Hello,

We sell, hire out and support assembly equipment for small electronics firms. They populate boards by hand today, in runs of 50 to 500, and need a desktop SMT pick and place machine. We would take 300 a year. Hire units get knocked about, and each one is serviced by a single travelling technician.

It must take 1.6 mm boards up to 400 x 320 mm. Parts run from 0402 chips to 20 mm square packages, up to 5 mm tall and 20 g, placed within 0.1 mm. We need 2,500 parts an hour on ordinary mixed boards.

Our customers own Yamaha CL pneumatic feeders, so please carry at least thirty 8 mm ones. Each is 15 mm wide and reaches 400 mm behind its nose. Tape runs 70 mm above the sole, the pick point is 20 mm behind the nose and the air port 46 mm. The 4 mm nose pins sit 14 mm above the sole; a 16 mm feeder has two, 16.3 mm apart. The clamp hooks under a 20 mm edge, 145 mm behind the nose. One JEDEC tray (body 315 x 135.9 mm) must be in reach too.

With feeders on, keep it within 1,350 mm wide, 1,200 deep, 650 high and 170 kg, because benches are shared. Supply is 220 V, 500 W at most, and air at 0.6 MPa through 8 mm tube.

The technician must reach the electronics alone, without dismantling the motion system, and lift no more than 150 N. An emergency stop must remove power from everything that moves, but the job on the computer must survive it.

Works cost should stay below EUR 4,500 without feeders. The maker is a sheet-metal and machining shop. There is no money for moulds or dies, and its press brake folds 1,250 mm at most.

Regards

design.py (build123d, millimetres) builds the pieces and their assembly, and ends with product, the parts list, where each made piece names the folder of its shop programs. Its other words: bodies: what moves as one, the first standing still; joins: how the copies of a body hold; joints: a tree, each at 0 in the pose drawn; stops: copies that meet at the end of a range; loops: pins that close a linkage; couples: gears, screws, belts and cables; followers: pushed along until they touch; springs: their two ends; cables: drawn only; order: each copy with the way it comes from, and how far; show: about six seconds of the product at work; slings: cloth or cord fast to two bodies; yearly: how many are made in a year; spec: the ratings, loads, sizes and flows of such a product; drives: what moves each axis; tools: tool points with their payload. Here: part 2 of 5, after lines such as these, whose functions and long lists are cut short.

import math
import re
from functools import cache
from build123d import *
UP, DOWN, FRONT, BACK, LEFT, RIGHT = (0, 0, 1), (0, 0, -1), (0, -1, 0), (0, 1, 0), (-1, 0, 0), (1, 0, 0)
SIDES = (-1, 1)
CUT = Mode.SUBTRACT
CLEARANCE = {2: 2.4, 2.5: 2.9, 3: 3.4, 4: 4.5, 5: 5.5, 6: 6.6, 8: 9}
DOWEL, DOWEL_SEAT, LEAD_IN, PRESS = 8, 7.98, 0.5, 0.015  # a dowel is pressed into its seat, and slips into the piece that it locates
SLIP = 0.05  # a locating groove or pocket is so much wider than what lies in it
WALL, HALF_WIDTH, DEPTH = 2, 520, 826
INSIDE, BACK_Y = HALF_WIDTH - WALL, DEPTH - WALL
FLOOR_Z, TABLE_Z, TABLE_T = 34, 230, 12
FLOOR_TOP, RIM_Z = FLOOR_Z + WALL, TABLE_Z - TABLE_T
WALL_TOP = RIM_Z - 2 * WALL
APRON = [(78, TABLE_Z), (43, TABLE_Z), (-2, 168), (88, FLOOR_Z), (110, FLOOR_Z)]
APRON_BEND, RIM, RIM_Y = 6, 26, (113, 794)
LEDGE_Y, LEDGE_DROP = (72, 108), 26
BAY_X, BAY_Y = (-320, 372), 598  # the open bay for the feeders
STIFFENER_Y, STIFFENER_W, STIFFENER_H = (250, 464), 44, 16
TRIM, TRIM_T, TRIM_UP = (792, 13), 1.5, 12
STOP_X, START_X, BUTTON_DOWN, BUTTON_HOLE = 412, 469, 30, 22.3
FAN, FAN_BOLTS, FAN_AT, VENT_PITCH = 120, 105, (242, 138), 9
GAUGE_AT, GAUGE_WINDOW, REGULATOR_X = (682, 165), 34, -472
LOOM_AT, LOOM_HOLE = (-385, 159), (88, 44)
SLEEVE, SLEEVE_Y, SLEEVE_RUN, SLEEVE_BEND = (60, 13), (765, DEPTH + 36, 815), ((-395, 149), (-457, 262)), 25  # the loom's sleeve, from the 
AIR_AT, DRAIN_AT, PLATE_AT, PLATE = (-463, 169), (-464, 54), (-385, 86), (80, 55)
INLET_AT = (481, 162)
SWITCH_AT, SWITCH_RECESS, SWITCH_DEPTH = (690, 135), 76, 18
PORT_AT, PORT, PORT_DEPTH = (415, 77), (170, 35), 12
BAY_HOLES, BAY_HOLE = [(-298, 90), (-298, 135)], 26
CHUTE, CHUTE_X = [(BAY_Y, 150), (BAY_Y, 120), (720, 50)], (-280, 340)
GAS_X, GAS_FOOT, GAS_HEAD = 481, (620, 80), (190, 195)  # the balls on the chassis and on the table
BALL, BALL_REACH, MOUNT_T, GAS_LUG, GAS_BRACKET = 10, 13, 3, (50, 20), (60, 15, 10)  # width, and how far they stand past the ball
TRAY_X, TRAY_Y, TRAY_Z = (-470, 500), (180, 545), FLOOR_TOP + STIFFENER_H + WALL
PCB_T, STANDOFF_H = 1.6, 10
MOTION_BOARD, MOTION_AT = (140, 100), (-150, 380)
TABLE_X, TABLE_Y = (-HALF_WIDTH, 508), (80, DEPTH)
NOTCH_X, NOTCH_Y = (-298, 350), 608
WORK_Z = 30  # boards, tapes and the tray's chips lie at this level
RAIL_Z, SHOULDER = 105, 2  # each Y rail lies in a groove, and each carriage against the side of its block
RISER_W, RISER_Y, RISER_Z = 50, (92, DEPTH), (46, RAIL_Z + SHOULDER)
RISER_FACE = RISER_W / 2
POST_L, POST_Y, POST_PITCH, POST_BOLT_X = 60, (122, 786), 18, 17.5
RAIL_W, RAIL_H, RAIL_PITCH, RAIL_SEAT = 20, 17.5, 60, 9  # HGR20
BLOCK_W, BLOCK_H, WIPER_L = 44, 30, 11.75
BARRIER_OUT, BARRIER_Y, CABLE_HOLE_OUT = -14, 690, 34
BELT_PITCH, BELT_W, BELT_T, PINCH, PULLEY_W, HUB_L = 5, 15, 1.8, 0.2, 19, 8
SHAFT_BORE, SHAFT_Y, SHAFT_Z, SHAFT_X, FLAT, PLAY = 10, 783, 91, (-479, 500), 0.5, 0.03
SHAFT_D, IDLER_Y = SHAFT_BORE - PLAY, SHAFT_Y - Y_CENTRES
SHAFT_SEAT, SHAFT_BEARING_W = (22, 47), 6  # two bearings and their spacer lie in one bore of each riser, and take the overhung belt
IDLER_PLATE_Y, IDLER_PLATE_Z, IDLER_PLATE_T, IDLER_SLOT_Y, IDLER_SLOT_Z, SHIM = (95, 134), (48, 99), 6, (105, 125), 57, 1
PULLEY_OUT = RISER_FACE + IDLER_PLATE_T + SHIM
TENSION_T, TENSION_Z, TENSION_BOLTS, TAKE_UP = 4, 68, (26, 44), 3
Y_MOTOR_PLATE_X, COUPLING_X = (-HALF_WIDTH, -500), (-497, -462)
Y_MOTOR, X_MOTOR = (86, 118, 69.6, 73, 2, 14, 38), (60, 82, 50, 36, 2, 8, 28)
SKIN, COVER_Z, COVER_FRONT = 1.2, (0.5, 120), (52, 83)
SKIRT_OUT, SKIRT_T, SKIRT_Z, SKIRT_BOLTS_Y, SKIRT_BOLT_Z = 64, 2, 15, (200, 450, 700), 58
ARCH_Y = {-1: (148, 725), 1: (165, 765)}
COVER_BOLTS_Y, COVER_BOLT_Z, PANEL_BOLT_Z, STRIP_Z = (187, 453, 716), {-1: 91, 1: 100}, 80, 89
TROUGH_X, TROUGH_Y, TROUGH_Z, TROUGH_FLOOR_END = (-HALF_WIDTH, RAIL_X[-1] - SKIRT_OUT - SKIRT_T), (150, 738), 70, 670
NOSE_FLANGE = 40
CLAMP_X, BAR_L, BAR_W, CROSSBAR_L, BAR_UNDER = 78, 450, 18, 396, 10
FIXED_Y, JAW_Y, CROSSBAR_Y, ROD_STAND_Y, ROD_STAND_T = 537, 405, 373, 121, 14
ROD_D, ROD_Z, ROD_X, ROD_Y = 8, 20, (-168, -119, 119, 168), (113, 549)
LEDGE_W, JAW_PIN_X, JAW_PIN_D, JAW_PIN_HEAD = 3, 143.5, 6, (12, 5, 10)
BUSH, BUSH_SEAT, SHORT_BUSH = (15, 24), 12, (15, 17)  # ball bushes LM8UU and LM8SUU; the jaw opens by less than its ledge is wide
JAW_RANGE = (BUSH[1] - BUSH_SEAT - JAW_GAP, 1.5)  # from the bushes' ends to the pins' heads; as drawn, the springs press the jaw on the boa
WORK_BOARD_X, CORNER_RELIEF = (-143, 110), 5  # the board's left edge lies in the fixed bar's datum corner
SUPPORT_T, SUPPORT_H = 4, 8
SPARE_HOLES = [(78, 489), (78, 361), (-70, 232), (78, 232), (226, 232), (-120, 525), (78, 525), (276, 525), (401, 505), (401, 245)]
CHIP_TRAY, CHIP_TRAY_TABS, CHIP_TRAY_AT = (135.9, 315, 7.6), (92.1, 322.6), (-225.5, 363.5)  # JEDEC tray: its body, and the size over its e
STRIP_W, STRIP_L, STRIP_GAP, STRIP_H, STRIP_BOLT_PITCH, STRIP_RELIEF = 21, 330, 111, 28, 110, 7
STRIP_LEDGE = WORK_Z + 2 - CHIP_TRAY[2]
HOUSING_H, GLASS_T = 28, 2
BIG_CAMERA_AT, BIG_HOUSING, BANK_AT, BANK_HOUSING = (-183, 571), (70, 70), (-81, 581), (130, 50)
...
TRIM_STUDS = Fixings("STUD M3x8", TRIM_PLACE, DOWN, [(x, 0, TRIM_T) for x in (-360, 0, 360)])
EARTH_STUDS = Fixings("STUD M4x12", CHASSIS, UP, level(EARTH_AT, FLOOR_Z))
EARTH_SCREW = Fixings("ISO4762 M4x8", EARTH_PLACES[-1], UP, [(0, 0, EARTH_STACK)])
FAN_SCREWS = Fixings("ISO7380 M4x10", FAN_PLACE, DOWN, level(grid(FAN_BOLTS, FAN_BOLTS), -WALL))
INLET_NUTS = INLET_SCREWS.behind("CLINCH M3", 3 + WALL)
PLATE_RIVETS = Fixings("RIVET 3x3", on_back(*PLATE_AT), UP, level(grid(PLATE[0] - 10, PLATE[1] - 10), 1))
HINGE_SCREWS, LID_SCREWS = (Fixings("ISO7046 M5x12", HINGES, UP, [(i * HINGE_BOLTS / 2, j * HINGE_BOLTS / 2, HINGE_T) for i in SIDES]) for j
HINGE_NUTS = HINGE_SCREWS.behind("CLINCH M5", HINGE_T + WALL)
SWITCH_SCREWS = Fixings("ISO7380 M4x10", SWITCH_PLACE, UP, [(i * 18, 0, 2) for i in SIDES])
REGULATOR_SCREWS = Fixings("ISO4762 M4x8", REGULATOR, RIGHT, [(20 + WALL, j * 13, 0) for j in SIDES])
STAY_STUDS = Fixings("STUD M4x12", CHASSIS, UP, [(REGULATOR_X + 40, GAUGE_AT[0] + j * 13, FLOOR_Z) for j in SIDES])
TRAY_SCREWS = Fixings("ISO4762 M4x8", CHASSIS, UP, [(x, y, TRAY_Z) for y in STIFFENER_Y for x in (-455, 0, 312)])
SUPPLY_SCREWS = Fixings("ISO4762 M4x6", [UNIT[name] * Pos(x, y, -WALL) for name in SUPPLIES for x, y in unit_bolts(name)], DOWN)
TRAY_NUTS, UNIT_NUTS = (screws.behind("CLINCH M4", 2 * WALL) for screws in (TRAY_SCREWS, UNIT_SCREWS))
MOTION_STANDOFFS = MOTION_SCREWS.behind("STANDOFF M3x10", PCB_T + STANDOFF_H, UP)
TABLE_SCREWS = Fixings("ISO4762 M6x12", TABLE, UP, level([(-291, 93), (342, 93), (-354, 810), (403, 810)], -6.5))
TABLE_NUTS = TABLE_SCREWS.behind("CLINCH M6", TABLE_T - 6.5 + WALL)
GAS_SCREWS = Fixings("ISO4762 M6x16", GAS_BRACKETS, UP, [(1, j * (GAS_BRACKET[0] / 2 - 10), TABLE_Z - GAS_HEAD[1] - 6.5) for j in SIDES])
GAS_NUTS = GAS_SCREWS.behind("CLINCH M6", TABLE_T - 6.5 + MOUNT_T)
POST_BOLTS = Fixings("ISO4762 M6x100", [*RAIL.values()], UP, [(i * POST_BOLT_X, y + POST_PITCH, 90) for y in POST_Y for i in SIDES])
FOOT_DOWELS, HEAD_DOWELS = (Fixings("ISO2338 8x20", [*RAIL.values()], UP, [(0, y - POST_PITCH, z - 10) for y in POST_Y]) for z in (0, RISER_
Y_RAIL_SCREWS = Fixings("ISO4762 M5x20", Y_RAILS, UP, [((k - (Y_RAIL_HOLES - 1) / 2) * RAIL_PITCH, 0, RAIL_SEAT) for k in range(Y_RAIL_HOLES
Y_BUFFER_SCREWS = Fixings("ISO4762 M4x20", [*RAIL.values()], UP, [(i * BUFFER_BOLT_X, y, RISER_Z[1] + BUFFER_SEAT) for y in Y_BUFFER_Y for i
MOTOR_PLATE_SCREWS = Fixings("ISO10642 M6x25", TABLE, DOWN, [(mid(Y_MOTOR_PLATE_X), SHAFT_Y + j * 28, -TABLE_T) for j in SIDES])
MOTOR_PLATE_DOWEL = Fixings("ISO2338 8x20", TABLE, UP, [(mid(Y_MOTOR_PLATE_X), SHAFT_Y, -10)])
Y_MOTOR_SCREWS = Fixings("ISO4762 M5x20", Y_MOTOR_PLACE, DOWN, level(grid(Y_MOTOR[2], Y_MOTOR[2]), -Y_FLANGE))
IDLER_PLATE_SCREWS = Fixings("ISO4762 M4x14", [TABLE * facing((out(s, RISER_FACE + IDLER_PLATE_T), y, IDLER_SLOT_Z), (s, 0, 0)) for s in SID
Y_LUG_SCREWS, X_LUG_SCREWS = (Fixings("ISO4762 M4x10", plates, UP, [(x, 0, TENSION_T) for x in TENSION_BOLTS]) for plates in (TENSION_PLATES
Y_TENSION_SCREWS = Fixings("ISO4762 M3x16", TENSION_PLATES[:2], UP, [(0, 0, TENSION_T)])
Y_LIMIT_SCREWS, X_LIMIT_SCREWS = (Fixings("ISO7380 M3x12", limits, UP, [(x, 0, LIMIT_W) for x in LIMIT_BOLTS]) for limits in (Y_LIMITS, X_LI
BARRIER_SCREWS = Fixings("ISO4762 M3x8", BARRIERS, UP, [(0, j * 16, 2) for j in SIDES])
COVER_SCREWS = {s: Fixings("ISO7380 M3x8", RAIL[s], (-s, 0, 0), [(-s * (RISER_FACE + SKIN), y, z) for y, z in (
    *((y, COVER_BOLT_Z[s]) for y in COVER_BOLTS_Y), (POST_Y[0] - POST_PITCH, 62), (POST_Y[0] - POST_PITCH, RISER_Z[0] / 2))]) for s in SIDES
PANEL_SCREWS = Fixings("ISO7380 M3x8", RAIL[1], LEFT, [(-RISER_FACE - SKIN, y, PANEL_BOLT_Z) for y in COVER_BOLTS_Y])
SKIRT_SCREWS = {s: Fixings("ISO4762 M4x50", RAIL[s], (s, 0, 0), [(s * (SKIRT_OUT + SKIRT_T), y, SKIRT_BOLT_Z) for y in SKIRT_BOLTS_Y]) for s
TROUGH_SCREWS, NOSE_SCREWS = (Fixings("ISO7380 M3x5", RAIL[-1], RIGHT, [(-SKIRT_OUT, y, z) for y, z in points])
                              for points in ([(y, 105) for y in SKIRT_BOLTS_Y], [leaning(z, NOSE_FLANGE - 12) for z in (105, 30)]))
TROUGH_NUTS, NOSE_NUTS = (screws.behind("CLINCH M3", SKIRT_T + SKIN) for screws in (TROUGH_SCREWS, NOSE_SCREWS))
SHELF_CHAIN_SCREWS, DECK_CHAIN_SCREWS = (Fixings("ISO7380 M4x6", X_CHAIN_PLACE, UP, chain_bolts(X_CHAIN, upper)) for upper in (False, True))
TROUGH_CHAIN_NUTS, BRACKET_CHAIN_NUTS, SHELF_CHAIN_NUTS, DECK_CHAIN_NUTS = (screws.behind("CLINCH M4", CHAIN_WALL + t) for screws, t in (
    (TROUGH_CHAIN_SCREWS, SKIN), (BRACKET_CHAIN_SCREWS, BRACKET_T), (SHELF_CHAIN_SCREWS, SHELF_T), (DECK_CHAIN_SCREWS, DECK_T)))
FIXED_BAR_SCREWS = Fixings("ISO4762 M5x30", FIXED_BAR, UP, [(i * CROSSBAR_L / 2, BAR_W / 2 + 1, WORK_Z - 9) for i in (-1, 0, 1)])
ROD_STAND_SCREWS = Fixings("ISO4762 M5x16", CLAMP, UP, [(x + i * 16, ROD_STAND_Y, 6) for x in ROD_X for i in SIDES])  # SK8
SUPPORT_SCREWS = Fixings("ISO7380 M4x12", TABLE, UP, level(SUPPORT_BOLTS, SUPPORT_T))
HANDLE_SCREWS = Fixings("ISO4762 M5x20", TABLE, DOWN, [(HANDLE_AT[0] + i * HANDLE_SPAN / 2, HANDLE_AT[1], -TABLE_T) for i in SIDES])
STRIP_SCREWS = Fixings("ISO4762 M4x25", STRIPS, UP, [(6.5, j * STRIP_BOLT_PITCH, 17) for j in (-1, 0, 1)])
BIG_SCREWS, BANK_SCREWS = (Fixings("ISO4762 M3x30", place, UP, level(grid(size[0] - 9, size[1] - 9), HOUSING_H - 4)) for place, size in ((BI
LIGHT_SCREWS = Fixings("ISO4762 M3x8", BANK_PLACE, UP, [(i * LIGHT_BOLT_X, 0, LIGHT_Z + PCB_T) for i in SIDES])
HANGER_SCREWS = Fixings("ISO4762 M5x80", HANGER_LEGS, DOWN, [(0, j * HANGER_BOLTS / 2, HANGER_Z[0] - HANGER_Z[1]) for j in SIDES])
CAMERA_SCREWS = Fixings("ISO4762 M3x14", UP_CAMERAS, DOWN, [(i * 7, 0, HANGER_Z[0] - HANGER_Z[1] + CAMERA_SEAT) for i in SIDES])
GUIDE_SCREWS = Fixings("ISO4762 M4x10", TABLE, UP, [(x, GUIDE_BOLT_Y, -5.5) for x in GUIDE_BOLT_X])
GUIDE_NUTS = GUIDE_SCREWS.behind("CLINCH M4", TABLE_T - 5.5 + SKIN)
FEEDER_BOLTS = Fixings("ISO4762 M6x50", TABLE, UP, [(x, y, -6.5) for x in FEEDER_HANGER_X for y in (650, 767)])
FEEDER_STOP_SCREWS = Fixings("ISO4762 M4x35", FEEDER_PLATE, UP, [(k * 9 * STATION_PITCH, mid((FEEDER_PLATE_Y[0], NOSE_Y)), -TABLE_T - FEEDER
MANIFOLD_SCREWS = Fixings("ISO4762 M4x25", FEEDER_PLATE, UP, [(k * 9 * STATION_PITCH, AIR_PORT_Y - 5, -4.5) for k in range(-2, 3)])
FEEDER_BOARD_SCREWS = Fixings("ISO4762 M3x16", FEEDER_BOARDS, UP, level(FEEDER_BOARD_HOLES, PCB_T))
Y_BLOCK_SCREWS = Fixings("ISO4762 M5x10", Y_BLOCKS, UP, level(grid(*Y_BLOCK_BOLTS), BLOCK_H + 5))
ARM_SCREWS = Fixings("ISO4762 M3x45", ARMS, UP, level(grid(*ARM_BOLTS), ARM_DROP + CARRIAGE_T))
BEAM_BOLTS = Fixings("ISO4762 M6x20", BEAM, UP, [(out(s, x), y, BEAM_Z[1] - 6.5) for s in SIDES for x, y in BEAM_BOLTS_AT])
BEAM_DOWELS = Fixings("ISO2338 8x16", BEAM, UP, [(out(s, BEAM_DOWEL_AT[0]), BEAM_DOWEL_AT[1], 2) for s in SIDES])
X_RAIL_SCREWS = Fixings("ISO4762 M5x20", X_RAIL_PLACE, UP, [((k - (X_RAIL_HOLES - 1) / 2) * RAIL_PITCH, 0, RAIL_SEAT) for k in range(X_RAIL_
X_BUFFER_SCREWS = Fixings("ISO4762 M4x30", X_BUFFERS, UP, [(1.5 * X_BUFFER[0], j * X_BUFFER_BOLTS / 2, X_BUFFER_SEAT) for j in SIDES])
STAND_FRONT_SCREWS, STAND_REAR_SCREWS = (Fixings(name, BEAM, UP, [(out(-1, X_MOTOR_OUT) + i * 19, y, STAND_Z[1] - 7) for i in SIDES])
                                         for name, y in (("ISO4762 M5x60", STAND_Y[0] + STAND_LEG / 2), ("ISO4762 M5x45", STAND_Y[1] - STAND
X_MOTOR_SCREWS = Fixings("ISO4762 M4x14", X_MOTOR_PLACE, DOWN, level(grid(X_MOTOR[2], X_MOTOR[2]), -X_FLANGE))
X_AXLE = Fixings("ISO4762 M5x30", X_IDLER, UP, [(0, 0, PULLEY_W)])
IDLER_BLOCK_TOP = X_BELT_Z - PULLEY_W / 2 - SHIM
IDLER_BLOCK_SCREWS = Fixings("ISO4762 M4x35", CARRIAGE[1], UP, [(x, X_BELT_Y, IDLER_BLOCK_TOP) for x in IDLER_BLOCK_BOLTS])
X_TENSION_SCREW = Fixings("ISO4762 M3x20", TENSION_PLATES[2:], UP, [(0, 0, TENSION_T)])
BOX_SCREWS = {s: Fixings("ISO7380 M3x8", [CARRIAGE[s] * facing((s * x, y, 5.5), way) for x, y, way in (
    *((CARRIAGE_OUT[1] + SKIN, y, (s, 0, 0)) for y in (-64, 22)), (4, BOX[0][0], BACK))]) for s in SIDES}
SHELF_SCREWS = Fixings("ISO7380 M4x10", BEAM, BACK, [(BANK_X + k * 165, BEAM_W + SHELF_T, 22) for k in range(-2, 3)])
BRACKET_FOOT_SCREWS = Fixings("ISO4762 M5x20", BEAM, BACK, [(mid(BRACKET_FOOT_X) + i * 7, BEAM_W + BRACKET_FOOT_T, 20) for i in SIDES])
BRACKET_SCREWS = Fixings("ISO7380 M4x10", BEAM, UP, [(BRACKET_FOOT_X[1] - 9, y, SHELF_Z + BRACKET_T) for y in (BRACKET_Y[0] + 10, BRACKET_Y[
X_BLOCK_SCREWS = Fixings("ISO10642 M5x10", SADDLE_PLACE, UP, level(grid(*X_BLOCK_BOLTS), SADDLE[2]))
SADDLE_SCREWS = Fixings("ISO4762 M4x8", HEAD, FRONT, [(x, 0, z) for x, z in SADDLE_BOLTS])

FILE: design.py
ROLLER_SCREWS = Fixings("ISO4762 M3x10", ROLLERS, UP, [(0, 0, 4)])
FORK_SCREWS = Fixings("ISO4762 M3x8", ROCKERS, FRONT, [(i * 8.5, -2.5, FORK_Z + 11.5) for i in SIDES])
DECK_SCREWS = Fixings("ISO4762 M4x10", HEAD, BACK, [(x, PLATE_T + DECK_T, 120) for x in (-38, 0, 38)])
HEAD_BOARD_SCREWS = Fixings("ISO4762 M3x6", HEAD_BOARD_PLACE, UP, level(board_holes(HEAD_BOARD), PCB_T))
HEAD_STANDOFFS = HEAD_BOARD_SCREWS.behind("STANDOFF M3x10", PCB_T + STANDOFF_H, UP)
HEAD_MANIFOLD_SCREWS = Fixings("ISO4762 M4x10", HEAD_MANIFOLD, DOWN, [(i * 27, 10, -DECK_T) for i in SIDES])
EYE_CLAMP_SCREWS = Fixings("ISO4762 M3x14", HEAD, FRONT, [(x, 3.5, mid(EYE_CLAMP_Z)) for x in ROCKER_X])
PINCH_SCREW = Fixings("ISO4762 M3x20", HEAD, RIGHT, [(11, EYE_Y + 11.5, mid(EYE_CLAMP_Z))])
HOOD_SCREWS, CHEEK_SCREWS = (Fixings(name, [HEAD * facing((s * (HEAD_HALF + HOOD_T), y, z), (s, 0, 0)) for s in SIDES for y, z in points])
                             for name, points in (("ISO7380 M3x6", [(62, 95), (170, 95)]), ("ISO7380 M3x8", [(PLATE_T / 2, 0)])))
HOOD_NUTS = HOOD_SCREWS.behind("CLINCH M3", HOOD_T + DECK_T)


# ---------------------------------------------------------------- chassis: 2 mm steel, welded and powder coated

def make_floor():
    with BuildPart() as part:
        pad("z", outline([(-INSIDE, APRON[4][0]), (INSIDE, APRON[4][0]), (INSIDE, BACK_Y), (BAY_X[1], BACK_Y), (BAY_X[1], BAY_Y, WALL),
                          (BAY_X[0], BAY_Y, WALL), (BAY_X[0], BACK_Y), (-INSIDE, BACK_Y)]), (FLOOR_Z, FLOOR_TOP))
        FOOT_SCREWS.clear(CHASSIS)
        STAY_STUDS.press_holes(CHASSIS)
        EARTH_STUDS.press_holes(CHASSIS)
    return part.part


def make_apron():
    with BuildPart() as part:
        pad("x", bent(APRON, WALL, APRON_BEND), (-INSIDE, INSIDE))
        for place in (STOP_PLACE, START_PLACE):
            rounds(Plane(place), [(0, 0)], BUTTON_HOLE, (-WALL, 0), CUT)
        TRIM_STUDS.bore(CHASSIS, CLEARANCE[3], (0, TRIM_STUDS.length))
    return part.part


def side_wall(s):
    """A side with the apron's outline, an inward rim for the table, and a round field of vents."""
    corners = [(*corner, APRON_BEND + WALL) for corner in APRON[1:4]]
    relief = [(RIM_Y[0], WALL_TOP), (RIM_Y[0], WALL_TOP - 3, 1), (RIM_Y[0] - 3, WALL_TOP - 3, 1), (RIM_Y[0] - 3, RIM_Z)]
    pad("x", outline([(APRON[0][0], RIM_Z), APRON[0], *corners, (BACK_Y, FLOOR_Z), (BACK_Y, WALL_TOP), *relief]), (s * INSIDE, s * HALF_WIDTH))
    pad("y", bent([(s * HALF_WIDTH, WALL_TOP), (s * HALF_WIDTH, RIM_Z), (s * (HALF_WIDTH - RIM), RIM_Z)][::s], WALL), RIM_Y)
    with BuildSketch(mode=Mode.PRIVATE) as vents:
        for k in range(-5, 6):
            with Locations((FAN_AT[0], FAN_AT[1] + k * VENT_PITCH)):
                SlotOverall(2 * round(math.sqrt(55**2 - (k * VENT_PITCH) ** 2)), 4)
    pad("x", vents.sketch, (s * INSIDE, s * HALF_WIDTH), CUT)


def make_left_side():
    with BuildPart() as part:
        side_wall(-1)
        rounds("x", [GAUGE_AT], GAUGE_WINDOW, (-HALF_WIDTH, -INSIDE), CUT)
        FAN_SCREWS.clear(CHASSIS)
    return part.part


def make_right_side():
    with BuildPart() as part:
        side_wall(1)
        rounds("x", [SWITCH_AT], SWITCH_RECESS, (INSIDE, HALF_WIDTH), CUT)
        block((INSIDE, HALF_WIDTH), about(PORT_AT[0], PORT[0]), about(PORT_AT[1], PORT[1]), 2, "x", CUT)
    return part.part


def rear_panel(span):
    pad("x", bent([(DEPTH, FLOOR_Z), (DEPTH, RIM_Z), (RIM_Y[1] + 2, RIM_Z)], WALL), span)
    TABLE_NUTS.press_holes(CHASSIS)
    HINGE_NUTS.press_holes(CHASSIS)


def make_air_panel():
    with BuildPart() as part:
        rear_panel((-HALF_WIDTH, BAY_X[0]))
        pad("y", pattern([LOOM_AT], SlotOverall, *LOOM_HOLE), (BACK_Y, DEPTH), CUT)
        rounds("y", [AIR_AT], 14.2, (BACK_Y, DEPTH), CUT)
        rounds("y", [DRAIN_AT], 11, (BACK_Y, DEPTH), CUT)
        PLATE_RIVETS.bore(CHASSIS, 3.1, (-3, 0))
    return part.part


def make_power_panel():
    with BuildPart() as part:
        rear_panel((BAY_X[1], HALF_WIDTH))
        block(about(INLET_AT[0], 27.5), (BACK_Y, DEPTH), about(INLET_AT[1], 31.5), 2, "y", CUT)
        INLET_NUTS.press_holes(CHASSIS)
    return part.part


def make_bay_wall():
    with BuildPart() as part:
        pad("z", bent([(BAY_X[1], BACK_Y), (BAY_X[1], BAY_Y), (BAY_X[0], BAY_Y), (BAY_X[0], BACK_Y)], WALL), (FLOOR_TOP, WALL_TOP))
        rounds("y", BAY_HOLES, BAY_HOLE, (BAY_Y - WALL, BAY_Y), CUT)
    return part.part


def make_table_ledge():
    with BuildPart() as part:
        pad("x", bent([(LEDGE_Y[1], RIM_Z), (LEDGE_Y[0], RIM_Z), (LEDGE_Y[0], RIM_Z - LEDGE_DROP)], WALL), (-INSIDE, INSIDE))
        TABLE_NUTS.press_holes(CHASSIS)
    return part.part


def make_stiffener():
    half = STIFFENER_W / 2
    with BuildPart() as part:
        pad("x", bent([(half, 0), (half, STIFFENER_H), (-half, STIFFENER_H), (-half, 0)], WALL), (-INSIDE + 10, INSIDE - 10))
        TRAY_NUTS.press_holes(Pos(0, STIFFENER_Y[0], FLOOR_TOP))
    return part.part


def make_loom_rest():
    """An angle on the bay wall. The loom is tied to it, so that no pull reaches the terminals."""
    half = SLEEVE[0] / 2
    with BuildPart() as part:
        pad("x", bent([(12, 0), (-14, 0), (-14, -20)], WALL), (-half, BAY_X[0] - WALL - TIE_PLACE.position.X))
        block((half, half + 7), about(0, 6), (-WALL, 0), 1, mode=CUT)
    return part.part


def make_tape_chute():
    """Turns the spent tape rearward, out of the open bay."""
    with BuildPart() as part:
        pad("x", bent(CHUTE, SKIN), CHUTE_X)
    return part.part


def make_gas_spring_lug():
    """A channel, welded to the floor and the side; drawn about the ball, with +x outward."""
    half, wall = GAS_LUG[0] / 2, INSIDE - GAS_X
    with BuildPart() as part:
        pad("z", bent([(wall, half), (BALL_REACH, half), (BALL_REACH, -half), (wall, -half)], MOUNT_T), (FLOOR_TOP - GAS_FOOT[1], GAS_LUG[1]))
        rounds("x", [(0, 0)], CLEARANCE[8], (0, wall), CUT)
    return part.part


def make_gas_spring_bracket():
    """An angle under the table; drawn about the ball, with +x outward."""
    (width, below, past), web, top = GAS_BRACKET, -BALL_REACH - MOUNT_T, RIM_Z - GAS_HEAD[1]
    with BuildPart() as part:
        pad("y", bent([(past, top), (web, top), (web, -below)], MOUNT_T), about(0, width))
        rounds("x", [(0, 0)], CLEARANCE[8], (web, 0), CUT)
        GAS_NUTS.press_holes(GAS_BRACKETS[0], MOUNT_T)
    return part.part


def make_switch_ring():
    with BuildPart() as part:
        rounds("z", [(0, 0)], SWITCH_RECESS + 2 * WALL, (0, SWITCH_DEPTH))
        rounds("z", [(0, 0)], SWITCH_RECESS, (0, SWITCH_DEPTH), CUT)
    return part.part


def make_switch_plate():
    with BuildPart() as part:
        rounds("z", [(0, 0)], SWITCH_RECESS + 12, (-WALL, 0))
        rounds("z", [(0, 0)], 10, (-WALL, 0), CUT)
        SWITCH_SCREWS.clear(SWITCH_PLACE)
    return part.part


def make_port_frame():
    """Two of these angles line the computer's recess."""
    x, y = PORT[0] / 2, PORT[1] / 2
    with BuildPart() as part:
        pad("z", bent([(-x + 1, y), (x, y), (x, -y + 1)], WALL), (-PORT_DEPTH + 0.5, 0))
    return part.part


def make_trim():
    x, y = TRIM[0] / 2, TRIM[1] / 2
    with BuildPart() as part:
        pad("z", outline([(-x, -y, 1), (x, -y, 1), (x - 5, y, 2), (5 - x, y, 2)]), (0, TRIM_T))
        TRIM_STUDS.press_holes(TRIM_PLACE)
    return part.part


def make_rating_plate():
    with BuildPart() as part:
        block(about(0, PLATE[0]), about(0, PLATE[1]), (0, 1), 2)
        PLATE_RIVETS.bore(on_back(*PLATE_AT), 3.1, (-3, 0))
    return part.part


def make_regulator_stay():
    foot = FLOOR_TOP - GAUGE_AT[1]
    with BuildPart() as part:
        pad("y", bent([(20, 12), (20, foot), (50, foot)], WALL), about(0, 44))
        REGULATOR_SCREWS.clear(REGULATOR)
        STAY_STUDS.bore(REGULATOR, CLEARANCE[4], (0, STAY_STUDS.length))
    return part.part


def make_electrics_tray():
    under = TRAY_Z - WALL
    with BuildPart() as part:
        pad("x", bent([(TRAY_Y[0], under + 14), (TRAY_Y[0], under), (TRAY_Y[1], under), (TRAY_Y[1], under + 14)], WALL), TRAY_X)
        TRAY_SCREWS.clear(CHASSIS)
        SUPPLY_SCREWS.clear(CHASSIS)
        UNIT_NUTS.press_holes(CHASSIS)
        MOTION_STANDOFFS.press_holes(CHASSIS)
    return part.part


# ---------------------------------------------------------------- table, risers and Y drive

def make_table():
    (x0, x1), (y0, y1), through = TABLE_X, TABLE_Y, (-TABLE_T, 0)
    with BuildPart() as part:
        pad("z", outline([(x0, y0, 1), (x1, y0, 1), (x1, y1, 1), (NOTCH_X[1], y1, 1), (NOTCH_X[1], NOTCH_Y, 7), (NOTCH_X[0], NOTCH_Y, 7), (NOTCH_X[0], y1, 1), (x0, y1, 1)]), through)
        rounds("z", [BIG_CAMERA_AT], 24, through, CUT)
        rounds("z", [(BANK_AT[0] + x, BANK_AT[1]) for x in NOZZLE_X], 16, through, CUT)
        rounds("z", [(out(s, CABLE_HOLE_OUT), BARRIER_Y) for s in SIDES], 16, through, CUT)
        rounds("z", [(BIG_CAMERA_AT[0] - 22, BIG_CAMERA_AT[1]), (BANK_AT[0] + LIGHT_SOCKET[0], BANK_AT[1] + LIGHT_SOCKET[1])], 7, through, CUT)  # the lights' leads
        rounds("z", SPARE_HOLES, 4, through, CUT)
        for screws in (TABLE_SCREWS, FEEDER_BOLTS, GAS_SCREWS, GUIDE_SCREWS):
            screws.clear(TABLE, sink=6.5)
        for screws in (MOTOR_PLATE_SCREWS, HANDLE_SCREWS):
            screws.clear(TABLE)
        for screws in (POST_BOLTS, BARRIER_SCREWS, FIXED_BAR_SCREWS, ROD_STAND_SCREWS, SUPPORT_SCREWS, STRIP_SCREWS, BIG_SCREWS, BANK_SCREWS, HANGER_SCREWS):
            screws.tap(TABLE, through=TABLE_T)
        LID_SCREWS.tap(TABLE)
        EARTH_SCREW.tap(TABLE)
        seats(FOOT_DOWELS.seen_from(TABLE, -10) + MOTOR_PLATE_DOWEL.seen_from(TABLE, -10), DOWEL, TABLE_T)
    return part.part


def make_post():
    half = RISER_Z[0] / 2
    with BuildPart() as part:
        block(about(0, RISER_W), about(0, POST_L), (-half, half))
        POST_BOLTS.clear(POSTS[0])
        seats([Pos(0, -POST_PITCH, half)], DOWEL_SEAT, 2 * half, through=True)  # one bore for both dowels
        tapped([facing((RISER_FACE, -POST_PITCH, 0), RIGHT)], 3, 8)
    return part.part


def riser(s):
    """Carries a Y rail, two bearings of the cross shaft, the idler and the covers."""
    block(about(0, RISER_W), RISER_Y, RISER_Z)
    block(about(0, RAIL_W + SLIP), RISER_Y, (RAIL_Z, RISER_Z[1]), mode=CUT)  # for an HGR20 rail
    POST_BOLTS.clear(RAIL[s], sink=17)
    seats([facing((0, y - POST_PITCH, RISER_Z[0]), DOWN) for y in POST_Y], DOWEL, 11)
    rounds("x", [(SHAFT_Y, SHAFT_Z)], 17, about(0, RISER_W), CUT)
    seats([facing((s * RISER_FACE, SHAFT_Y, SHAFT_Z), (s, 0, 0))], SHAFT_SEAT[0] - PRESS, SHAFT_SEAT[1])  # for 6900 bearings
    for screws in (Y_RAIL_SCREWS, Y_BUFFER_SCREWS, IDLER_PLATE_SCREWS, Y_LUG_SCREWS, COVER_SCREWS[s], SKIRT_SCREWS[s], PANEL_SCREWS if s > 0 else Y_LIMIT_SCREWS):
        screws.tap(RAIL[s])


def make_left_riser():
    with BuildPart() as part:
        riser(-1)
    return part.part


def make_right_riser():
    with BuildPart() as part:
        riser(1)
    return part.part


def make_motor_plate():
    """Drawn about the Y motor's face: x up, z along the shaft."""
    half, t = Y_MOTOR[0] / 2, Y_MOTOR_PLATE_X[1] - Y_MOTOR_PLATE_X[0]
    with BuildPart() as part:
        pad("z", outline([(-SHAFT_Z, -half), (half, -half, 5), (half, half, 5), (-SHAFT_Z, half)]), (0, t))
        seats([facing((0, 0, 0), DOWN)], Y_MOTOR[3], t)  # pilot of a NEMA 34 motor
        Y_MOTOR_SCREWS.tap(Y_MOTOR_PLACE, through=t)
        MOTOR_PLATE_SCREWS.tap(Y_MOTOR_PLACE)
        seats([facing((-SHAFT_Z, 0, t / 2), LEFT)], DOWEL_SEAT, 11)
    return part.part


def pin(d, span, chamfer=LEAD_IN):
    """Half section of a plain shaft with chamfered ends."""
    return [(0, span[0]), (d / 2 - chamfer, span[0]), (d / 2, span[0] + chamfer), (d / 2, span[1] - chamfer), (d / 2 - chamfer, span[1]), (0, span[1])]


def make_cross_shaft():
    """Only the left pulley has a flat: the right one is set on the round, once the beam is square."""
    with BuildPart() as part:
        turned(pin(SHAFT_D, SHAFT_X), [Rot(0, 90, 0)])
        block(about(out(-1, PULLEY_OUT + PULLEY_W + HUB_L / 2), 10), about(0, SHAFT_BORE), (SHAFT_BORE / 2 - FLAT, SHAFT_BORE), mode=CUT)
    return part.part


def sleeve(outer, bore, length):
    with BuildPart() as part:
        turned([(bore / 2, 0), (outer / 2, 0), (outer / 2, length), (bore / 2, length)])
    return part.part

PULLEY_SPACER, IDLER_SLEEVE, SKIRT_SPACER = (13.5, 10.1, PULLEY_OUT - RISER_FACE), (7.5, 5.1, PULLEY_W - 8), (12, 4.5, SKIRT_OUT - RISER_FACE)
BEARING_SPACER = (SHAFT_SEAT[0] - 0.2, 18, SHAFT_SEAT[1] - 2 * SHAFT_BEARING_W)


def make_bearing_spacer():
    return sleeve(*BEARING_SPACER)


def make_pulley_spacer():
    return sleeve(*PULLEY_SPACER)


def make_idler_sleeve():
    return sleeve(*IDLER_SLEEVE)


def make_skirt_spacer():
    return sleeve(*SKIRT_SPACER)


def make_idler_plate():
    """Slides on its two screws as the tension screw draws it forward."""
    through = about(0, IDLER_PLATE_T)
    with BuildPart() as part:
        block(IDLER_PLATE_Y, IDLER_PLATE_Z, through, 2)
        pad("z", pattern([(y, IDLER_SLOT_Z) for y in IDLER_SLOT_Y], SlotOverall, 4 + 2 * TAKE_UP, CLEARANCE[4]), through, CUT)
        rounds("z", [(IDLER_Y, SHAFT_Z)], 5, through, CUT)
        Y_TENSION_SCREWS.tap(IDLER_PLATES[0], spare=TAKE_UP)
    return part.part


def make_tension_lug():
    with BuildPart() as part:
        block((-6, TENSION_BOLTS[1] + 7), about(0, 14), (0, TENSION_T), 2)
        Y_LUG_SCREWS.clear(TENSION_PLATES[0])
        Y_TENSION_SCREWS.clear(TENSION_PLATES[0])
    return part.part


# ---------------------------------------------------------------- rail covers and trough: 1.2 mm steel, with 2 mm skirts

def cover_front(section):
    """The leaning front, bent off walls that begin two thicknesses behind it."""
    pad(COVER_FACE, bent(section, SKIN), [(z + 2 * SKIN * math.sin(LEAN)) / math.cos(LEAN) for z in COVER_Z])


def rail_cover(s, corners):
    inner, outer = -s * (RISER_FACE + SKIN), s * (SKIRT_OUT + SKIRT_T)
    pad("x", outline([leaning(COVER_Z[1], 2 * SKIN), leaning(COVER_Z[0], 2 * SKIN), (ARCH_Y[s][0], COVER_Z[0]), *corners, (DEPTH, COVER_Z[1], 2)]), (inner, -s * RISER_FACE))
    cover_front([(inner, 2 * SKIN), (inner, 0), (outer, 0)][::s])
    COVER_SCREWS[s].clear(RAIL[s])


def make_left_cover():
    arch, (low, high) = ARCH_Y[-1], about(SHAFT_Z, 14)
    with BuildPart() as part:
        rail_cover(-1, [(arch[0], RISER_Z[0], 2), (arch[1], RISER_Z[0], 2), (arch[1], COVER_Z[0]), (DEPTH, COVER_Z[0]),
                        (DEPTH, low), (SHAFT_Y - 7, low, 7), (SHAFT_Y - 7, high, 7), (DEPTH, high)])
    return part.part


def make_right_cover():
    with BuildPart() as part:
        rail_cover(1, [(ARCH_Y[1][0], STRIP_Z), (DEPTH, STRIP_Z)])
        rounds("x", [(SHAFT_Y, SHAFT_Z)], 14, (-RISER_FACE - SKIN, -RISER_FACE), CUT)
    return part.part


def make_right_panel():
    (front, rear), top, through = ARCH_Y[1], STRIP_Z - 0.3, (-RISER_FACE - SKIN, -RISER_FACE)
    with BuildPart() as part:
        pad("x", outline([(front + 0.3, top), (front + 0.3, RISER_Z[0]), (rear, RISER_Z[0], 2), (rear, COVER_Z[0]), (DEPTH, COVER_Z[0]), (DEPTH, top)]), through)
        rounds("x", [(SHAFT_Y, SHAFT_Z)], 14, through, CUT)
        PANEL_SCREWS.clear(RAIL[1])
    return part.part


def skirt(s, rear):
    """The outer wall of a rail housing, on three spacers."""
    pad("x", outline([leaning(COVER_Z[1], SKIN + 0.2), leaning(COVER_Z[0], SKIN + 0.2), (ARCH_Y[s][0], COVER_Z[0]), (ARCH_Y[s][0], SKIRT_Z, 2), (rear, SKIRT_Z), (rear, COVER_Z[1])]),
        (s * SKIRT_OUT, s * (SKIRT_OUT + SKIRT_T)))
    SKIRT_SCREWS[s].clear(RAIL[s])


def make_left_skirt():
    with BuildPart() as part:
        skirt(-1, TROUGH_Y[1])
        TROUGH_SCREWS.clear(RAIL[-1])
        NOSE_SCREWS.clear(RAIL[-1])
    return part.part


def make_right_skirt():
    outer, bend = SKIRT_OUT + SKIRT_T, DEPTH - 2 * SKIRT_T
    with BuildPart() as part:
        skirt(1, bend)
        pad("z", bent([(outer, bend), (outer, DEPTH), (RISER_FACE + 0.5, DEPTH)], SKIRT_T), (SKIRT_Z, COVER_Z[1]))
    return part.part


def make_chain_trough():
    left, right = TROUGH_X
    with BuildPart() as part:
        pad("y", bent([(left, COVER_Z[1]), (left, TROUGH_Z), (right, TROUGH_Z), (right, COVER_Z[1])], SKIN), TROUGH_Y)
        block((left + 9, right - 9), (TROUGH_FLOOR_END, TROUGH_Y[1] + 10), (TROUGH_Z, TROUGH_Z + SKIN), 6, mode=CUT)  # the loom comes up here
        TROUGH_NUTS.press_holes(TABLE)
        TROUGH_CHAIN_NUTS.press_holes(TABLE)
    return part.part


def make_trough_nose():
    (left, right), rear = TROUGH_X, TROUGH_Y[0] - 0.3
    root = [leaning(z, 2 * SKIN) for z in COVER_Z[::-1]]
    with BuildPart() as part:
        cover_front([(left, 2 * SKIN), (left, 0), (right, 0), (right, 2 * SKIN)])
        pad("x", outline([*root, *((rear, z) for z in COVER_Z)]), (left, left + SKIN))
        pad("x", outline([*root, *(leaning(z, NOSE_FLANGE) for z in COVER_Z)]), (right - SKIN, right))
        NOSE_NUTS.press_holes(TABLE)
    return part.part


# ---------------------------------------------------------------- board clamp, tray strips, cameras

def rod_seats(d, depth, rods=ROD_X):
    seats([facing((x, 0, ROD_Z), FRONT) for x in rods], d, depth)


def make_fixed_bar():
    corner, ledge = WORK_BOARD_X[0] - CLAMP_X, (WORK_Z - PCB_T, WORK_Z)
    with BuildPart() as part:
        block(about(0, BAR_L), (0, BAR_W), (0, WORK_Z))
        block((corner, BAR_L / 2), (0, LEDGE_W), ledge, mode=CUT)
        rounds("z", [(corner + CORNER_RELIEF / 2, LEDGE_W)], CORNER_RELIEF, ledge, CUT)
        rod_seats(ROD_D, ROD_Y[1] - FIXED_Y)
        FIXED_BAR_SCREWS.clear(FIXED_BAR, sink=9)
    return part.part


def make_jaw():
    with BuildPart() as part:
        block(about(0, BAR_L), (0, BAR_W), (BAR_UNDER, WORK_Z))
        block(about(0, BAR_L), (BAR_W - LEDGE_W, BAR_W), (WORK_Z - PCB_T, WORK_Z), mode=CUT)
        rounds("y", [(x, ROD_Z) for x in ROD_X], ROD_D + 1, (0, BAR_W), CUT)
        rod_seats(BUSH[0] + PLAY, BUSH_SEAT)
        tapped([facing((i * JAW_PIN_X, 0, ROD_Z), FRONT) for i in SIDES], 4, 10)
    return part.part


def make_crossbar():
    """Rolls on the inner rods; a thumb screw at each end locks it to an outer one."""
    with BuildPart() as part:
        block(about(0, CROSSBAR_L), (0, BAR_W), (BAR_UNDER, WORK_Z))
        rod_seats(ROD_D + 0.2, BAR_W, ROD_X[::3])
        rounds("y", [(x, ROD_Z) for x in ROD_X[1:3]], ROD_D + 1, (0, BAR_W), CUT)
        rod_seats(SHORT_BUSH[0] + PLAY, SHORT_BUSH[1], ROD_X[1:3])
        seats([facing((i * JAW_PIN_X, 0, ROD_Z), FRONT) for i in SIDES], JAW_PIN_D + 0.5, BAR_W)
        for s in SIDES:
            rounds("x", [(BAR_W / 2, ROD_Z)], CLEARANCE[5], (s * (ROD_X[3] + 16), s * CROSSBAR_L / 2), CUT)
            rounds("x", [(BAR_W / 2, ROD_Z)], 5, (s * ROD_X[3], s * (ROD_X[3] + 16)), CUT)
    return part.part


JAW_PIN_L = JAW_Y - CROSSBAR_Y + JAW_RANGE[1]
JAW_PIN = [(0, 8), (1.5, 8), (2, 7.5), (2, 1.5), (1.5, 1.5), (1.5, 0), (JAW_PIN_D / 2 - 0.3, 0), (JAW_PIN_D / 2, -0.3), (JAW_PIN_D / 2, -JAW_PIN_L),
           (JAW_PIN_HEAD[0] / 2, -JAW_PIN_L), (JAW_PIN_HEAD[0] / 2, -JAW_PIN_L - JAW_PIN_HEAD[1]), (0, -JAW_PIN_L - JAW_PIN_HEAD[1])]


def shoulder_screw(profile, head):
    """Turned, with two flats on its head for a spanner."""
    (d, height, across), end = head, profile[-1][1]
    with BuildPart() as part:
        turned(profile)
        for s in SIDES:
            block((s * across / 2, s * d), about(0, d), (end, end + height), mode=CUT)
    return part.part


def make_jaw_pin():
    """Guides a jaw spring; its head stops the jaw."""
    return shoulder_screw(JAW_PIN, JAW_PIN_HEAD)


def coil(spring):
    return sleeve(spring["outer"], spring["outer"] - 2 * spring["wire"], spring["fitted_length"])


def make_jaw_spring():
    return coil(JAW_SPRING)


def make_board_support():
    with BuildPart() as part:
        pad("z", outline([(0, -7), (105, -7, 2), (105, 7, 2), (0, 7)]), (0, SUPPORT_T))
        rounds("z", [(0, 0)], 20, (0, SUPPORT_H))
        pad("z", pattern([(58, 0)], SlotOverall, 86, CLEARANCE[4]), (0, SUPPORT_T), CUT)
        seats([Pos(0, 0, SUPPORT_H)], 6.1, SUPPORT_H)
    return part.part


SUPPORT_PIN_TOP = WORK_Z - PCB_T - SUPPORT_H
SUPPORT_PIN = [(0, SUPPORT_PIN_TOP), (1, SUPPORT_PIN_TOP), (4, SUPPORT_PIN_TOP - 8), (4, 0), (3, 0), (3, -6.5), (2.5, -7), (0, -7)]


def make_support_pin():
    with BuildPart() as part:
        turned(SUPPORT_PIN)
    return part.part


def make_tray_strip():
    """Holds a long edge and two corners of the tray's body; the end tabs pass between the strips."""
    wall, length, pocket = (CHIP_TRAY[0] + 0.3 - STRIP_GAP) / 2, CHIP_TRAY[1] + 0.4, (STRIP_LEDGE, STRIP_H)
    with BuildPart() as part:
        block((0, STRIP_W), about(0, STRIP_L), (0, STRIP_H))
        block((0, wall), about(0, length), pocket, mode=CUT)
        rounds("z", [(wall, j * (length - STRIP_RELIEF) / 2) for j in SIDES], STRIP_RELIEF, pocket, CUT)
        STRIP_SCREWS.clear(STRIPS[0], sink=8)
    return part.part


def make_camera_housing():
    """Holds the ring light and the glass over the camera for large parts."""
    with BuildPart() as part:
        block(about(0, BIG_HOUSING[0]), about(0, BIG_HOUSING[1]), (0, HOUSING_H), 2)
        rounds("z", [(0, 0)], 64, (HOUSING_H - GLASS_T, HOUSING_H), CUT)
        rounds("z", [(0, 0)], 58, (8, HOUSING_H), CUT)
        rounds("z", [(0, 0)], 24, (0, HOUSING_H), CUT)
        rounds("z", [(-22, 0)], 7, (0, HOUSING_H), CUT)
        BIG_SCREWS.clear(BIG_PLACE, sink=4)
    return part.part


def make_bank_housing():
    """Holds the light board and the glass over the four fast cameras."""
    length, width = LIGHT_BOARD
    with BuildPart() as part:
        block(about(0, BANK_HOUSING[0]), about(0, BANK_HOUSING[1]), (0, HOUSING_H), 2)
        block(about(0, length + 4), about(0, width + 6), (HOUSING_H - GLASS_T, HOUSING_H), 6.5, mode=CUT)
        block(about(0, length + 1), about(0, width + 1), (LIGHT_Z, HOUSING_H), 4.5, mode=CUT)
        rounds("z", [(x, 0) for x in NOZZLE_X], WINDOW_D, (0, LIGHT_Z), CUT)
        rounds("z", [LIGHT_SOCKET], 7, (0, LIGHT_Z), CUT)
        BANK_SCREWS.clear(BANK_PLACE, sink=4)
        LIGHT_SCREWS.tap(BANK_PLACE)
    return part.part


def make_camera_hanger():
    """A bar on two legs under the table, with a pocket for each of the five cameras."""
    cameras, size = [(place.position.X, place.position.Y) for place in UP_CAMERAS], CAMERA + SLIP
    with BuildPart() as part:
        block((HANGER_X[0] - HANGER_LEG / 2, HANGER_X[1] + HANGER_LEG / 2), HANGER_Y, HANGER_Z)
        pad("z", pattern(cameras, RectangleRounded, size, size, 1.5), (HANGER_Z[1] - CAMERA_SEAT, HANGER_Z[1]), CUT)
        HANGER_SCREWS.clear(TABLE)
        CAMERA_SCREWS.clear(TABLE)
    return part.part


def make_hanger_leg():
    with BuildPart() as part:
        block(about(0, HANGER_LEG), about(0, HANGER_Y[1] - HANGER_Y[0]), (0, -TABLE_T - HANGER_Z[1]))
        HANGER_SCREWS.clear(HANGER_LEGS[0])
    return part.part


def make_reject_box():
    """In one piece, so that the smallest chips stay in it."""
    length, width, high = REJECT
    with BuildPart() as part:
        block(about(0, length), about(0, width), (0, high), 2)
        block(about(0, length - 2 * REJECT_WALL), about(0, width - 2 * REJECT_WALL), (REJECT_WALL, high), 5.5, mode=CUT)
    return part.part


# ---------------------------------------------------------------- feeder bank

STATION_OFFSETS = [x - BANK_X for x in STATION_X]


def make_feeder_plate():
    through, length = (-FEEDER_PLATE_T, 0), NOTCH_X[1] - NOTCH_X[0] + 2 * HANGER_W
    with BuildPart() as part:
        block(about(0, length), FEEDER_PLATE_Y, through, 2)
        block(about(0, length), (FEEDER_PLATE_Y[0], NOSE_Y), (-STOP_REBATE, 0), mode=CUT)
        block(about(0, STATIONS * STATION_PITCH + 16), about(LATCH_Y, LATCH_GROOVE[0]), (-LATCH_GROOVE[1], 0), 6.5, mode=CUT)
        rounds("z", [(x, AIR_PORT_Y) for x in STATION_OFFSETS], 3.2, through, CUT)
        rounds("z", [(x, AIR_PORT_Y) for x in STATION_OFFSETS], PORT_SEAT[0], (-PORT_SEAT[1], 0), CUT)
        rounds("z", [(x, LATCH_Y) for x in STATION_OFFSETS], 5.2, (-6, 0), CUT)  # for the feeders' latch pins
        rounds("z", [(x + STATION_PITCH / 2, LATCH_Y) for x in STATION_OFFSETS[::2]], 3.2, (-6, 0), CUT)
        FEEDER_BOLTS.tap(FEEDER_PLATE, through=FEEDER_PLATE_T)
        FEEDER_STOP_SCREWS.tap(FEEDER_PLATE, through=FEEDER_PLATE_T)
        MANIFOLD_SCREWS.clear(FEEDER_PLATE, sink=4.5)
        FEEDER_BOARD_SCREWS.tap(FEEDER_PLATE)
    return part.part


def make_feeder_stop():
    """Stands in the plate's rebate. The feeders' noses bear on it, each located by its pin."""
    with BuildPart() as part:
        block(about(0, STATIONS * STATION_PITCH), (FEEDER_PLATE_Y[0], NOSE_Y), (-STOP_REBATE, -TABLE_T - FEEDER_Z))
        seats([facing((x, NOSE_Y, PIN_Z), BACK) for x in STATION_OFFSETS], 4.05, 7)
        FEEDER_STOP_SCREWS.clear(FEEDER_PLATE, sink=4.5)
    return part.part


def make_tape_guide():
    with BuildPart() as part:
        pad("x", bent(GUIDE, SKIN), GUIDE_X)
        GUIDE_NUTS.press_holes(TABLE)
    return part.part


def make_feeder_hanger():
    with BuildPart() as part:
        block(about(0, HANGER_W), (NOSE_Y, FEEDER_PLATE_Y[1]), (0, -TABLE_T - FEEDER_Z))
        FEEDER_BOLTS.clear(TABLE * Pos(FEEDER_HANGER_X[0], 0, FEEDER_Z))
    return part.part


def manifold(length, stations):
    """A solid bar with a gun-drilled gallery, tapped M8 at both ends, with a supply port and two threads for each valve."""
    width, height = MANIFOLD
    block(about(0, length), (0, width), (0, height))
    rounds("x", [(GALLERY_Y, height / 2)], GALLERY_D, about(0, length), CUT)
    for s in SIDES:
        rounds("x", [(GALLERY_Y, height / 2)], 8, (s * (length / 2 - 10), s * length / 2), CUT)
    rounds("z", [(x, GALLERY_Y) for x in stations], 2.8, (height / 2, height), CUT)
    tapped([Pos(x, y, height) for x in stations for y in VALVE_BOLTS_Y], 2.5, 5)


def make_feeder_manifold():
    with BuildPart() as part:
        manifold(MANIFOLD_L, STATION_OFFSETS)
        rounds("z", [(x, OUTLET_Y) for x in STATION_OFFSETS], 2.8, (0, MANIFOLD[1]), CUT)
        rounds("z", [(x, OUTLET_Y) for x in STATION_OFFSETS], PORT_SEAT[0], (0, PORT_SEAT[1]), CUT)
        MANIFOLD_SCREWS.tap(FEEDER_MANIFOLD)
    return part.part


def circuit_board(size, holes, windows=()):
    with BuildPart() as part:
        block(about(0, size[0]), about(0, size[1]), (0, PCB_T), 4 if windows else 2)
        rounds("z", holes, 3.2, (0, PCB_T), CUT)
        if windows:
            rounds("z", windows, WINDOW_D, (0, PCB_T), CUT)
    return part.part


def make_motion_board():
    return circuit_board(MOTION_BOARD, board_holes(MOTION_BOARD))


def make_feeder_board():
    return circuit_board(FEEDER_BOARD, FEEDER_BOARD_HOLES)


def make_head_board():
    return circuit_board(HEAD_BOARD, board_holes(HEAD_BOARD))


def make_light_board():
    return circuit_board(LIGHT_BOARD, [(i * LIGHT_BOLT_X, 0) for i in SIDES], [(x, 0) for x in NOZZLE_X])


# ---------------------------------------------------------------- beam and X drive

def carriage(s):
    block([s * x for x in CARRIAGE_OUT], CARRIAGE_Y, (-SHOULDER, CARRIAGE_T), 2)
    block((s * CARRIAGE_OUT[0], s * BLOCK_W / 2), CARRIAGE_Y, (-SHOULDER, 0), mode=CUT)  # for an HGH20HA block
    Y_BLOCK_SCREWS.clear(CARRIAGE[s], sink=5)
    ARM_SCREWS.clear(CARRIAGE[s])
    BOX_SCREWS[s].tap(CARRIAGE[s])
    for screws in (BEAM_BOLTS, IDLER_BLOCK_SCREWS if s > 0 else STAND_FRONT_SCREWS):
        screws.tap(CARRIAGE[s], through=CARRIAGE_T)
    seats(BEAM_DOWELS.seen_from(CARRIAGE[s], 2 - CARRIAGE_T), DOWEL_SEAT, CARRIAGE_T)


def make_left_carriage():
    with BuildPart() as part:
        carriage(-1)
    return part.part


def make_right_carriage():
    with BuildPart() as part:
        carriage(1)
    return part.part


def make_belt_arm():
    with BuildPart() as part:
        block(about(0, ARM[0]), about(0, ARM[1]), (0, ARM_DROP - SHOULDER), 2)
        block(about(0, BELT_W + 1), about(0, ARM[1]), (0, BELT_T - PINCH), mode=CUT)
        ARM_SCREWS.clear(ARMS[0])
    return part.part


def tooth_gaps(count, rotation):
    """Gaps for a belt's teeth."""
    places = [(k - (count - 1) / 2) * BELT_PITCH for k in range(count)]
    return pattern([(u, 0) if rotation else (0, u) for u in places], SlotOverall, BELT_W + 1, 3.4, rotation=rotation)


def make_belt_grip():
    """Draws six teeth of a Y belt up into the arm."""
    with BuildPart() as part:
        block(about(0, ARM[0]), about(0, ARM[1]), (-GRIP_T, 0), 2)
        pad("z", tooth_gaps(6, 0), (-2.2, 0), CUT)
        ARM_SCREWS.tap(ARMS[0], through=GRIP_T)
    return part.part


def make_beam():
    (dowel_out, dowel_y), sunk_to = BEAM_DOWEL_AT, CARRIAGE_T + 9
    with BuildPart() as part:
        block([out(s, BEAM_OUT) for s in SIDES], (-X_LEDGE, BEAM_W), BEAM_Z)
        block([out(s, BEAM_OUT) for s in SIDES], (-X_LEDGE, 0), (X_RAIL_Z - RAIL_W / 2, BEAM_Z[1]), mode=CUT)  # the HGR20 rail stands on the ledge that this leaves
        for s in SIDES:
            block((out(s, CARRIAGE_OUT[0] - 0.5), out(s, BEAM_OUT)), (-X_LEDGE, BEAM_W), (BEAM_Z[0], CARRIAGE_T), mode=CUT)
        BEAM_BOLTS.clear(BEAM, sink=6.5)
        rounds("z", [(out(1, x), y) for x, y in BEAM_BOLTS_AT], BEAM_BOLTS.d + SPAN_PLAY, BEAM_Z, CUT)
        seats([facing((out(-1, dowel_out), dowel_y, CARRIAGE_T), DOWN)], DOWEL, sunk_to - CARRIAGE_T)
        pad("z", pattern([(out(1, dowel_out), dowel_y)], SlotOverall, DOWEL + 2 * SPAN_PLAY, DOWEL + PLAY), (CARRIAGE_T, sunk_to), CUT)
        for screws in (X_RAIL_SCREWS, X_BUFFER_SCREWS, X_LUG_SCREWS, X_LIMIT_SCREWS, SHELF_SCREWS, BRACKET_FOOT_SCREWS):
            screws.tap(BEAM)
        STAND_REAR_SCREWS.tap(BEAM, through=CARRIAGE_T)
    return part.part


def make_motor_stand():
    """A bridge for the X motor: its front leg stands on the carriage, its rear leg on the beam."""
    (front, rear), (under, top), middle = STAND_Y, STAND_Z, -X_MOTOR_OUT
    with BuildPart() as part:
        block(about(middle, X_MOTOR[0]), STAND_Y, (CARRIAGE_T, top))
        block(about(middle, X_MOTOR[0]), (front + STAND_LEG, rear - STAND_LEG), (CARRIAGE_T, under), mode=CUT)
        block(about(middle, X_MOTOR[0]), (rear - STAND_LEG, rear), (CARRIAGE_T, BEAM_Z[1]), mode=CUT)
        seats([Pos(middle, X_BELT_Y, top)], X_MOTOR[3], top - under)  # pilot of a 60 mm motor
        X_MOTOR_SCREWS.tap(CARRIAGE[-1], through=1)
        STAND_FRONT_SCREWS.clear(CARRIAGE[-1], sink=7)
        STAND_REAR_SCREWS.clear(CARRIAGE[-1], sink=7)
    return part.part


def make_idler_block():
    with BuildPart() as part:
        block(IDLER_BLOCK_OUT, about(X_BELT_Y, IDLER_BLOCK_W), (CARRIAGE_T, IDLER_BLOCK_TOP), 2)
        pad("z", pattern([(mid(IDLER_BLOCK_BOLTS) + 1, X_BELT_Y)], SlotOverall, 20, CLEARANCE[4]), (CARRIAGE_T, IDLER_BLOCK_TOP), CUT)
        X_AXLE.tap(CARRIAGE[1])
        X_TENSION_SCREW.tap(CARRIAGE[1], spare=TAKE_UP)
    return part.part


def end_box(s):
    """Rear, top, bevel and front are one band; the outer wall is bent down from the top."""
    outer, (rear, low), top = CARRIAGE_OUT[1] + SKIN, BOX[0], BOX[1][1]
    band, hang, hinge = (CARRIAGE_OUT[0] + 1, outer - 2 * SKIN), top - 2 * SKIN, (BOX[2][0] + 3, rear - 5)
    pad("x", bent(BOX, SKIN), [s * x for x in band])
    wall = [(rear, low), (rear, hang), (BOX[2][0] - 6, hang), (BOX[3][0], BOX[3][1], 2), BOX[4]]
    pad("y", bent([(s * outer, hang), (s * outer, top), (s * band[1], top)][::s], SKIN), hinge)
    pad("x", outline(wall), (s * CARRIAGE_OUT[1], s * outer))
    BOX_SCREWS[s].clear(CARRIAGE[s])
    return band[0], wall, hang, hinge


def make_motor_box():
    with BuildPart() as part:
        end_box(-1)
        block((-X_MOTOR_OUT - X_MOTOR[0] / 2 - 1, 40), (X_BELT_Y - X_MOTOR[0] / 2 - 1, X_BELT_Y + X_MOTOR[0] / 2 + 12), (STAND_Z[1], BOX[1][1]), 2, mode=CUT)
    return part.part


def make_idler_box():
    with BuildPart() as part:
        edge, wall, hang, hinge = end_box(1)
        inner, window = edge - 2 * SKIN, X_BELT_Z + 11
        pad("y", bent([(edge, BOX[1][1]), (inner, BOX[1][1]), (inner, hang)], SKIN), hinge)
        pad("x", outline([(-35, BOX[0][1]), (-35, window, 3), (5, window, 3), (5, BEAM_Z[1] + 8), (BOX[0][0], BEAM_Z[1] + 8), *wall[1:]]), (inner, inner + SKIN))
    return part.part


def make_chain_shelf():
    under, row = SHELF_Z - SHELF_T, mid((BEAM_W, SHELF_BACK))
    small = [(SHELF_X[1] - 34 - k * SHELF_PITCH, row + j * 22) for k in range(15) for j in SIDES]
    large = [(SHELF_X[1] - 34 - (k + 0.5) * SHELF_PITCH, row) for k in range(15)]
    anchor = SHELF_CHAIN_SCREWS.seen_from(BEAM)[0].position.X
    with BuildPart() as part:
        pad("x", bent([(BEAM_W, BEAM_Z[1]), (BEAM_W, under), (SHELF_BACK, under), (SHELF_BACK, under + 12)], SHELF_T), SHELF_X)
        for holes, d in ((small, 20), (large, 30)):
            rounds("z", [hole for hole in holes if abs(hole[0] - anchor) > d / 2 + 9], d, (under, SHELF_Z), CUT)
        SHELF_SCREWS.clear(BEAM)
        SHELF_CHAIN_NUTS.press_holes(BEAM)
    return part.part


def make_bracket_foot():
    with BuildPart() as part:
        block(BRACKET_FOOT_X, (BEAM_W, BRACKET_Y[1]), (BEAM_Z[0], SHELF_Z))
        block(BRACKET_FOOT_X, (BEAM_W, BEAM_W + BRACKET_FOOT_T), BEAM_Z)
        BRACKET_FOOT_SCREWS.clear(BEAM)
        BRACKET_SCREWS.tap(BEAM, through=BRACKET_FOOT_T)
    return part.part


def make_chain_bracket():
    """Leads the cables from the Y chain's moving end down to the shelf."""
    (left, under), (front, rear), tongue = BRACKET[0], BRACKET_Y, BRACKET[1][0] - 12
    with BuildPart() as part:
        pad("y", bent(BRACKET, BRACKET_T), BRACKET_Y)
        pad("z", outline([(left, -11, 2), (tongue, -11, 2), (tongue, front), (left, front)]), (under, BRACKET_Z))
        pad("z", outline([(left, front), (left + 36, rear), (left, rear)]), (under, BRACKET_Z), CUT)
        rounds("z", [(left + 10 + 18 * i, 24 + 19 * j) for j in range(5) for i in range(3) if i >= j / 2 - 0.5], 12, (under, BRACKET_Z), CUT)
        run = Vector(BRACKET[2][0] - BRACKET[1][0], 0, BRACKET[2][1] - BRACKET[1][1])
        ramp = Plane(origin=Vector(BRACKET[1][0], mid(BRACKET_Y), under) + run / 2, x_dir=run, z_dir=run.cross(Vector(BACK)))
        rounds(ramp, [(18 * (i - 1.5), 19 * j) for i in range(4) for j in (-1, 0, 1)], 12, (0, BRACKET_T), CUT)
        BRACKET_SCREWS.clear(BEAM)
        BRACKET_CHAIN_NUTS.press_holes(BEAM, BRACKET_T)
    return part.part


# ---------------------------------------------------------------- head

def make_head_saddle():
    """Stays on the rail block; the head plate fits over it."""
    with BuildPart() as part:
        block(about(0, SADDLE[0]), about(0, SADDLE[1]), (0, SADDLE[2]), SADDLE_R)
        X_BLOCK_SCREWS.clear(SADDLE_PLACE)
        SADDLE_SCREWS.tap(SADDLE_PLACE, through=SADDLE[2])
    return part.part
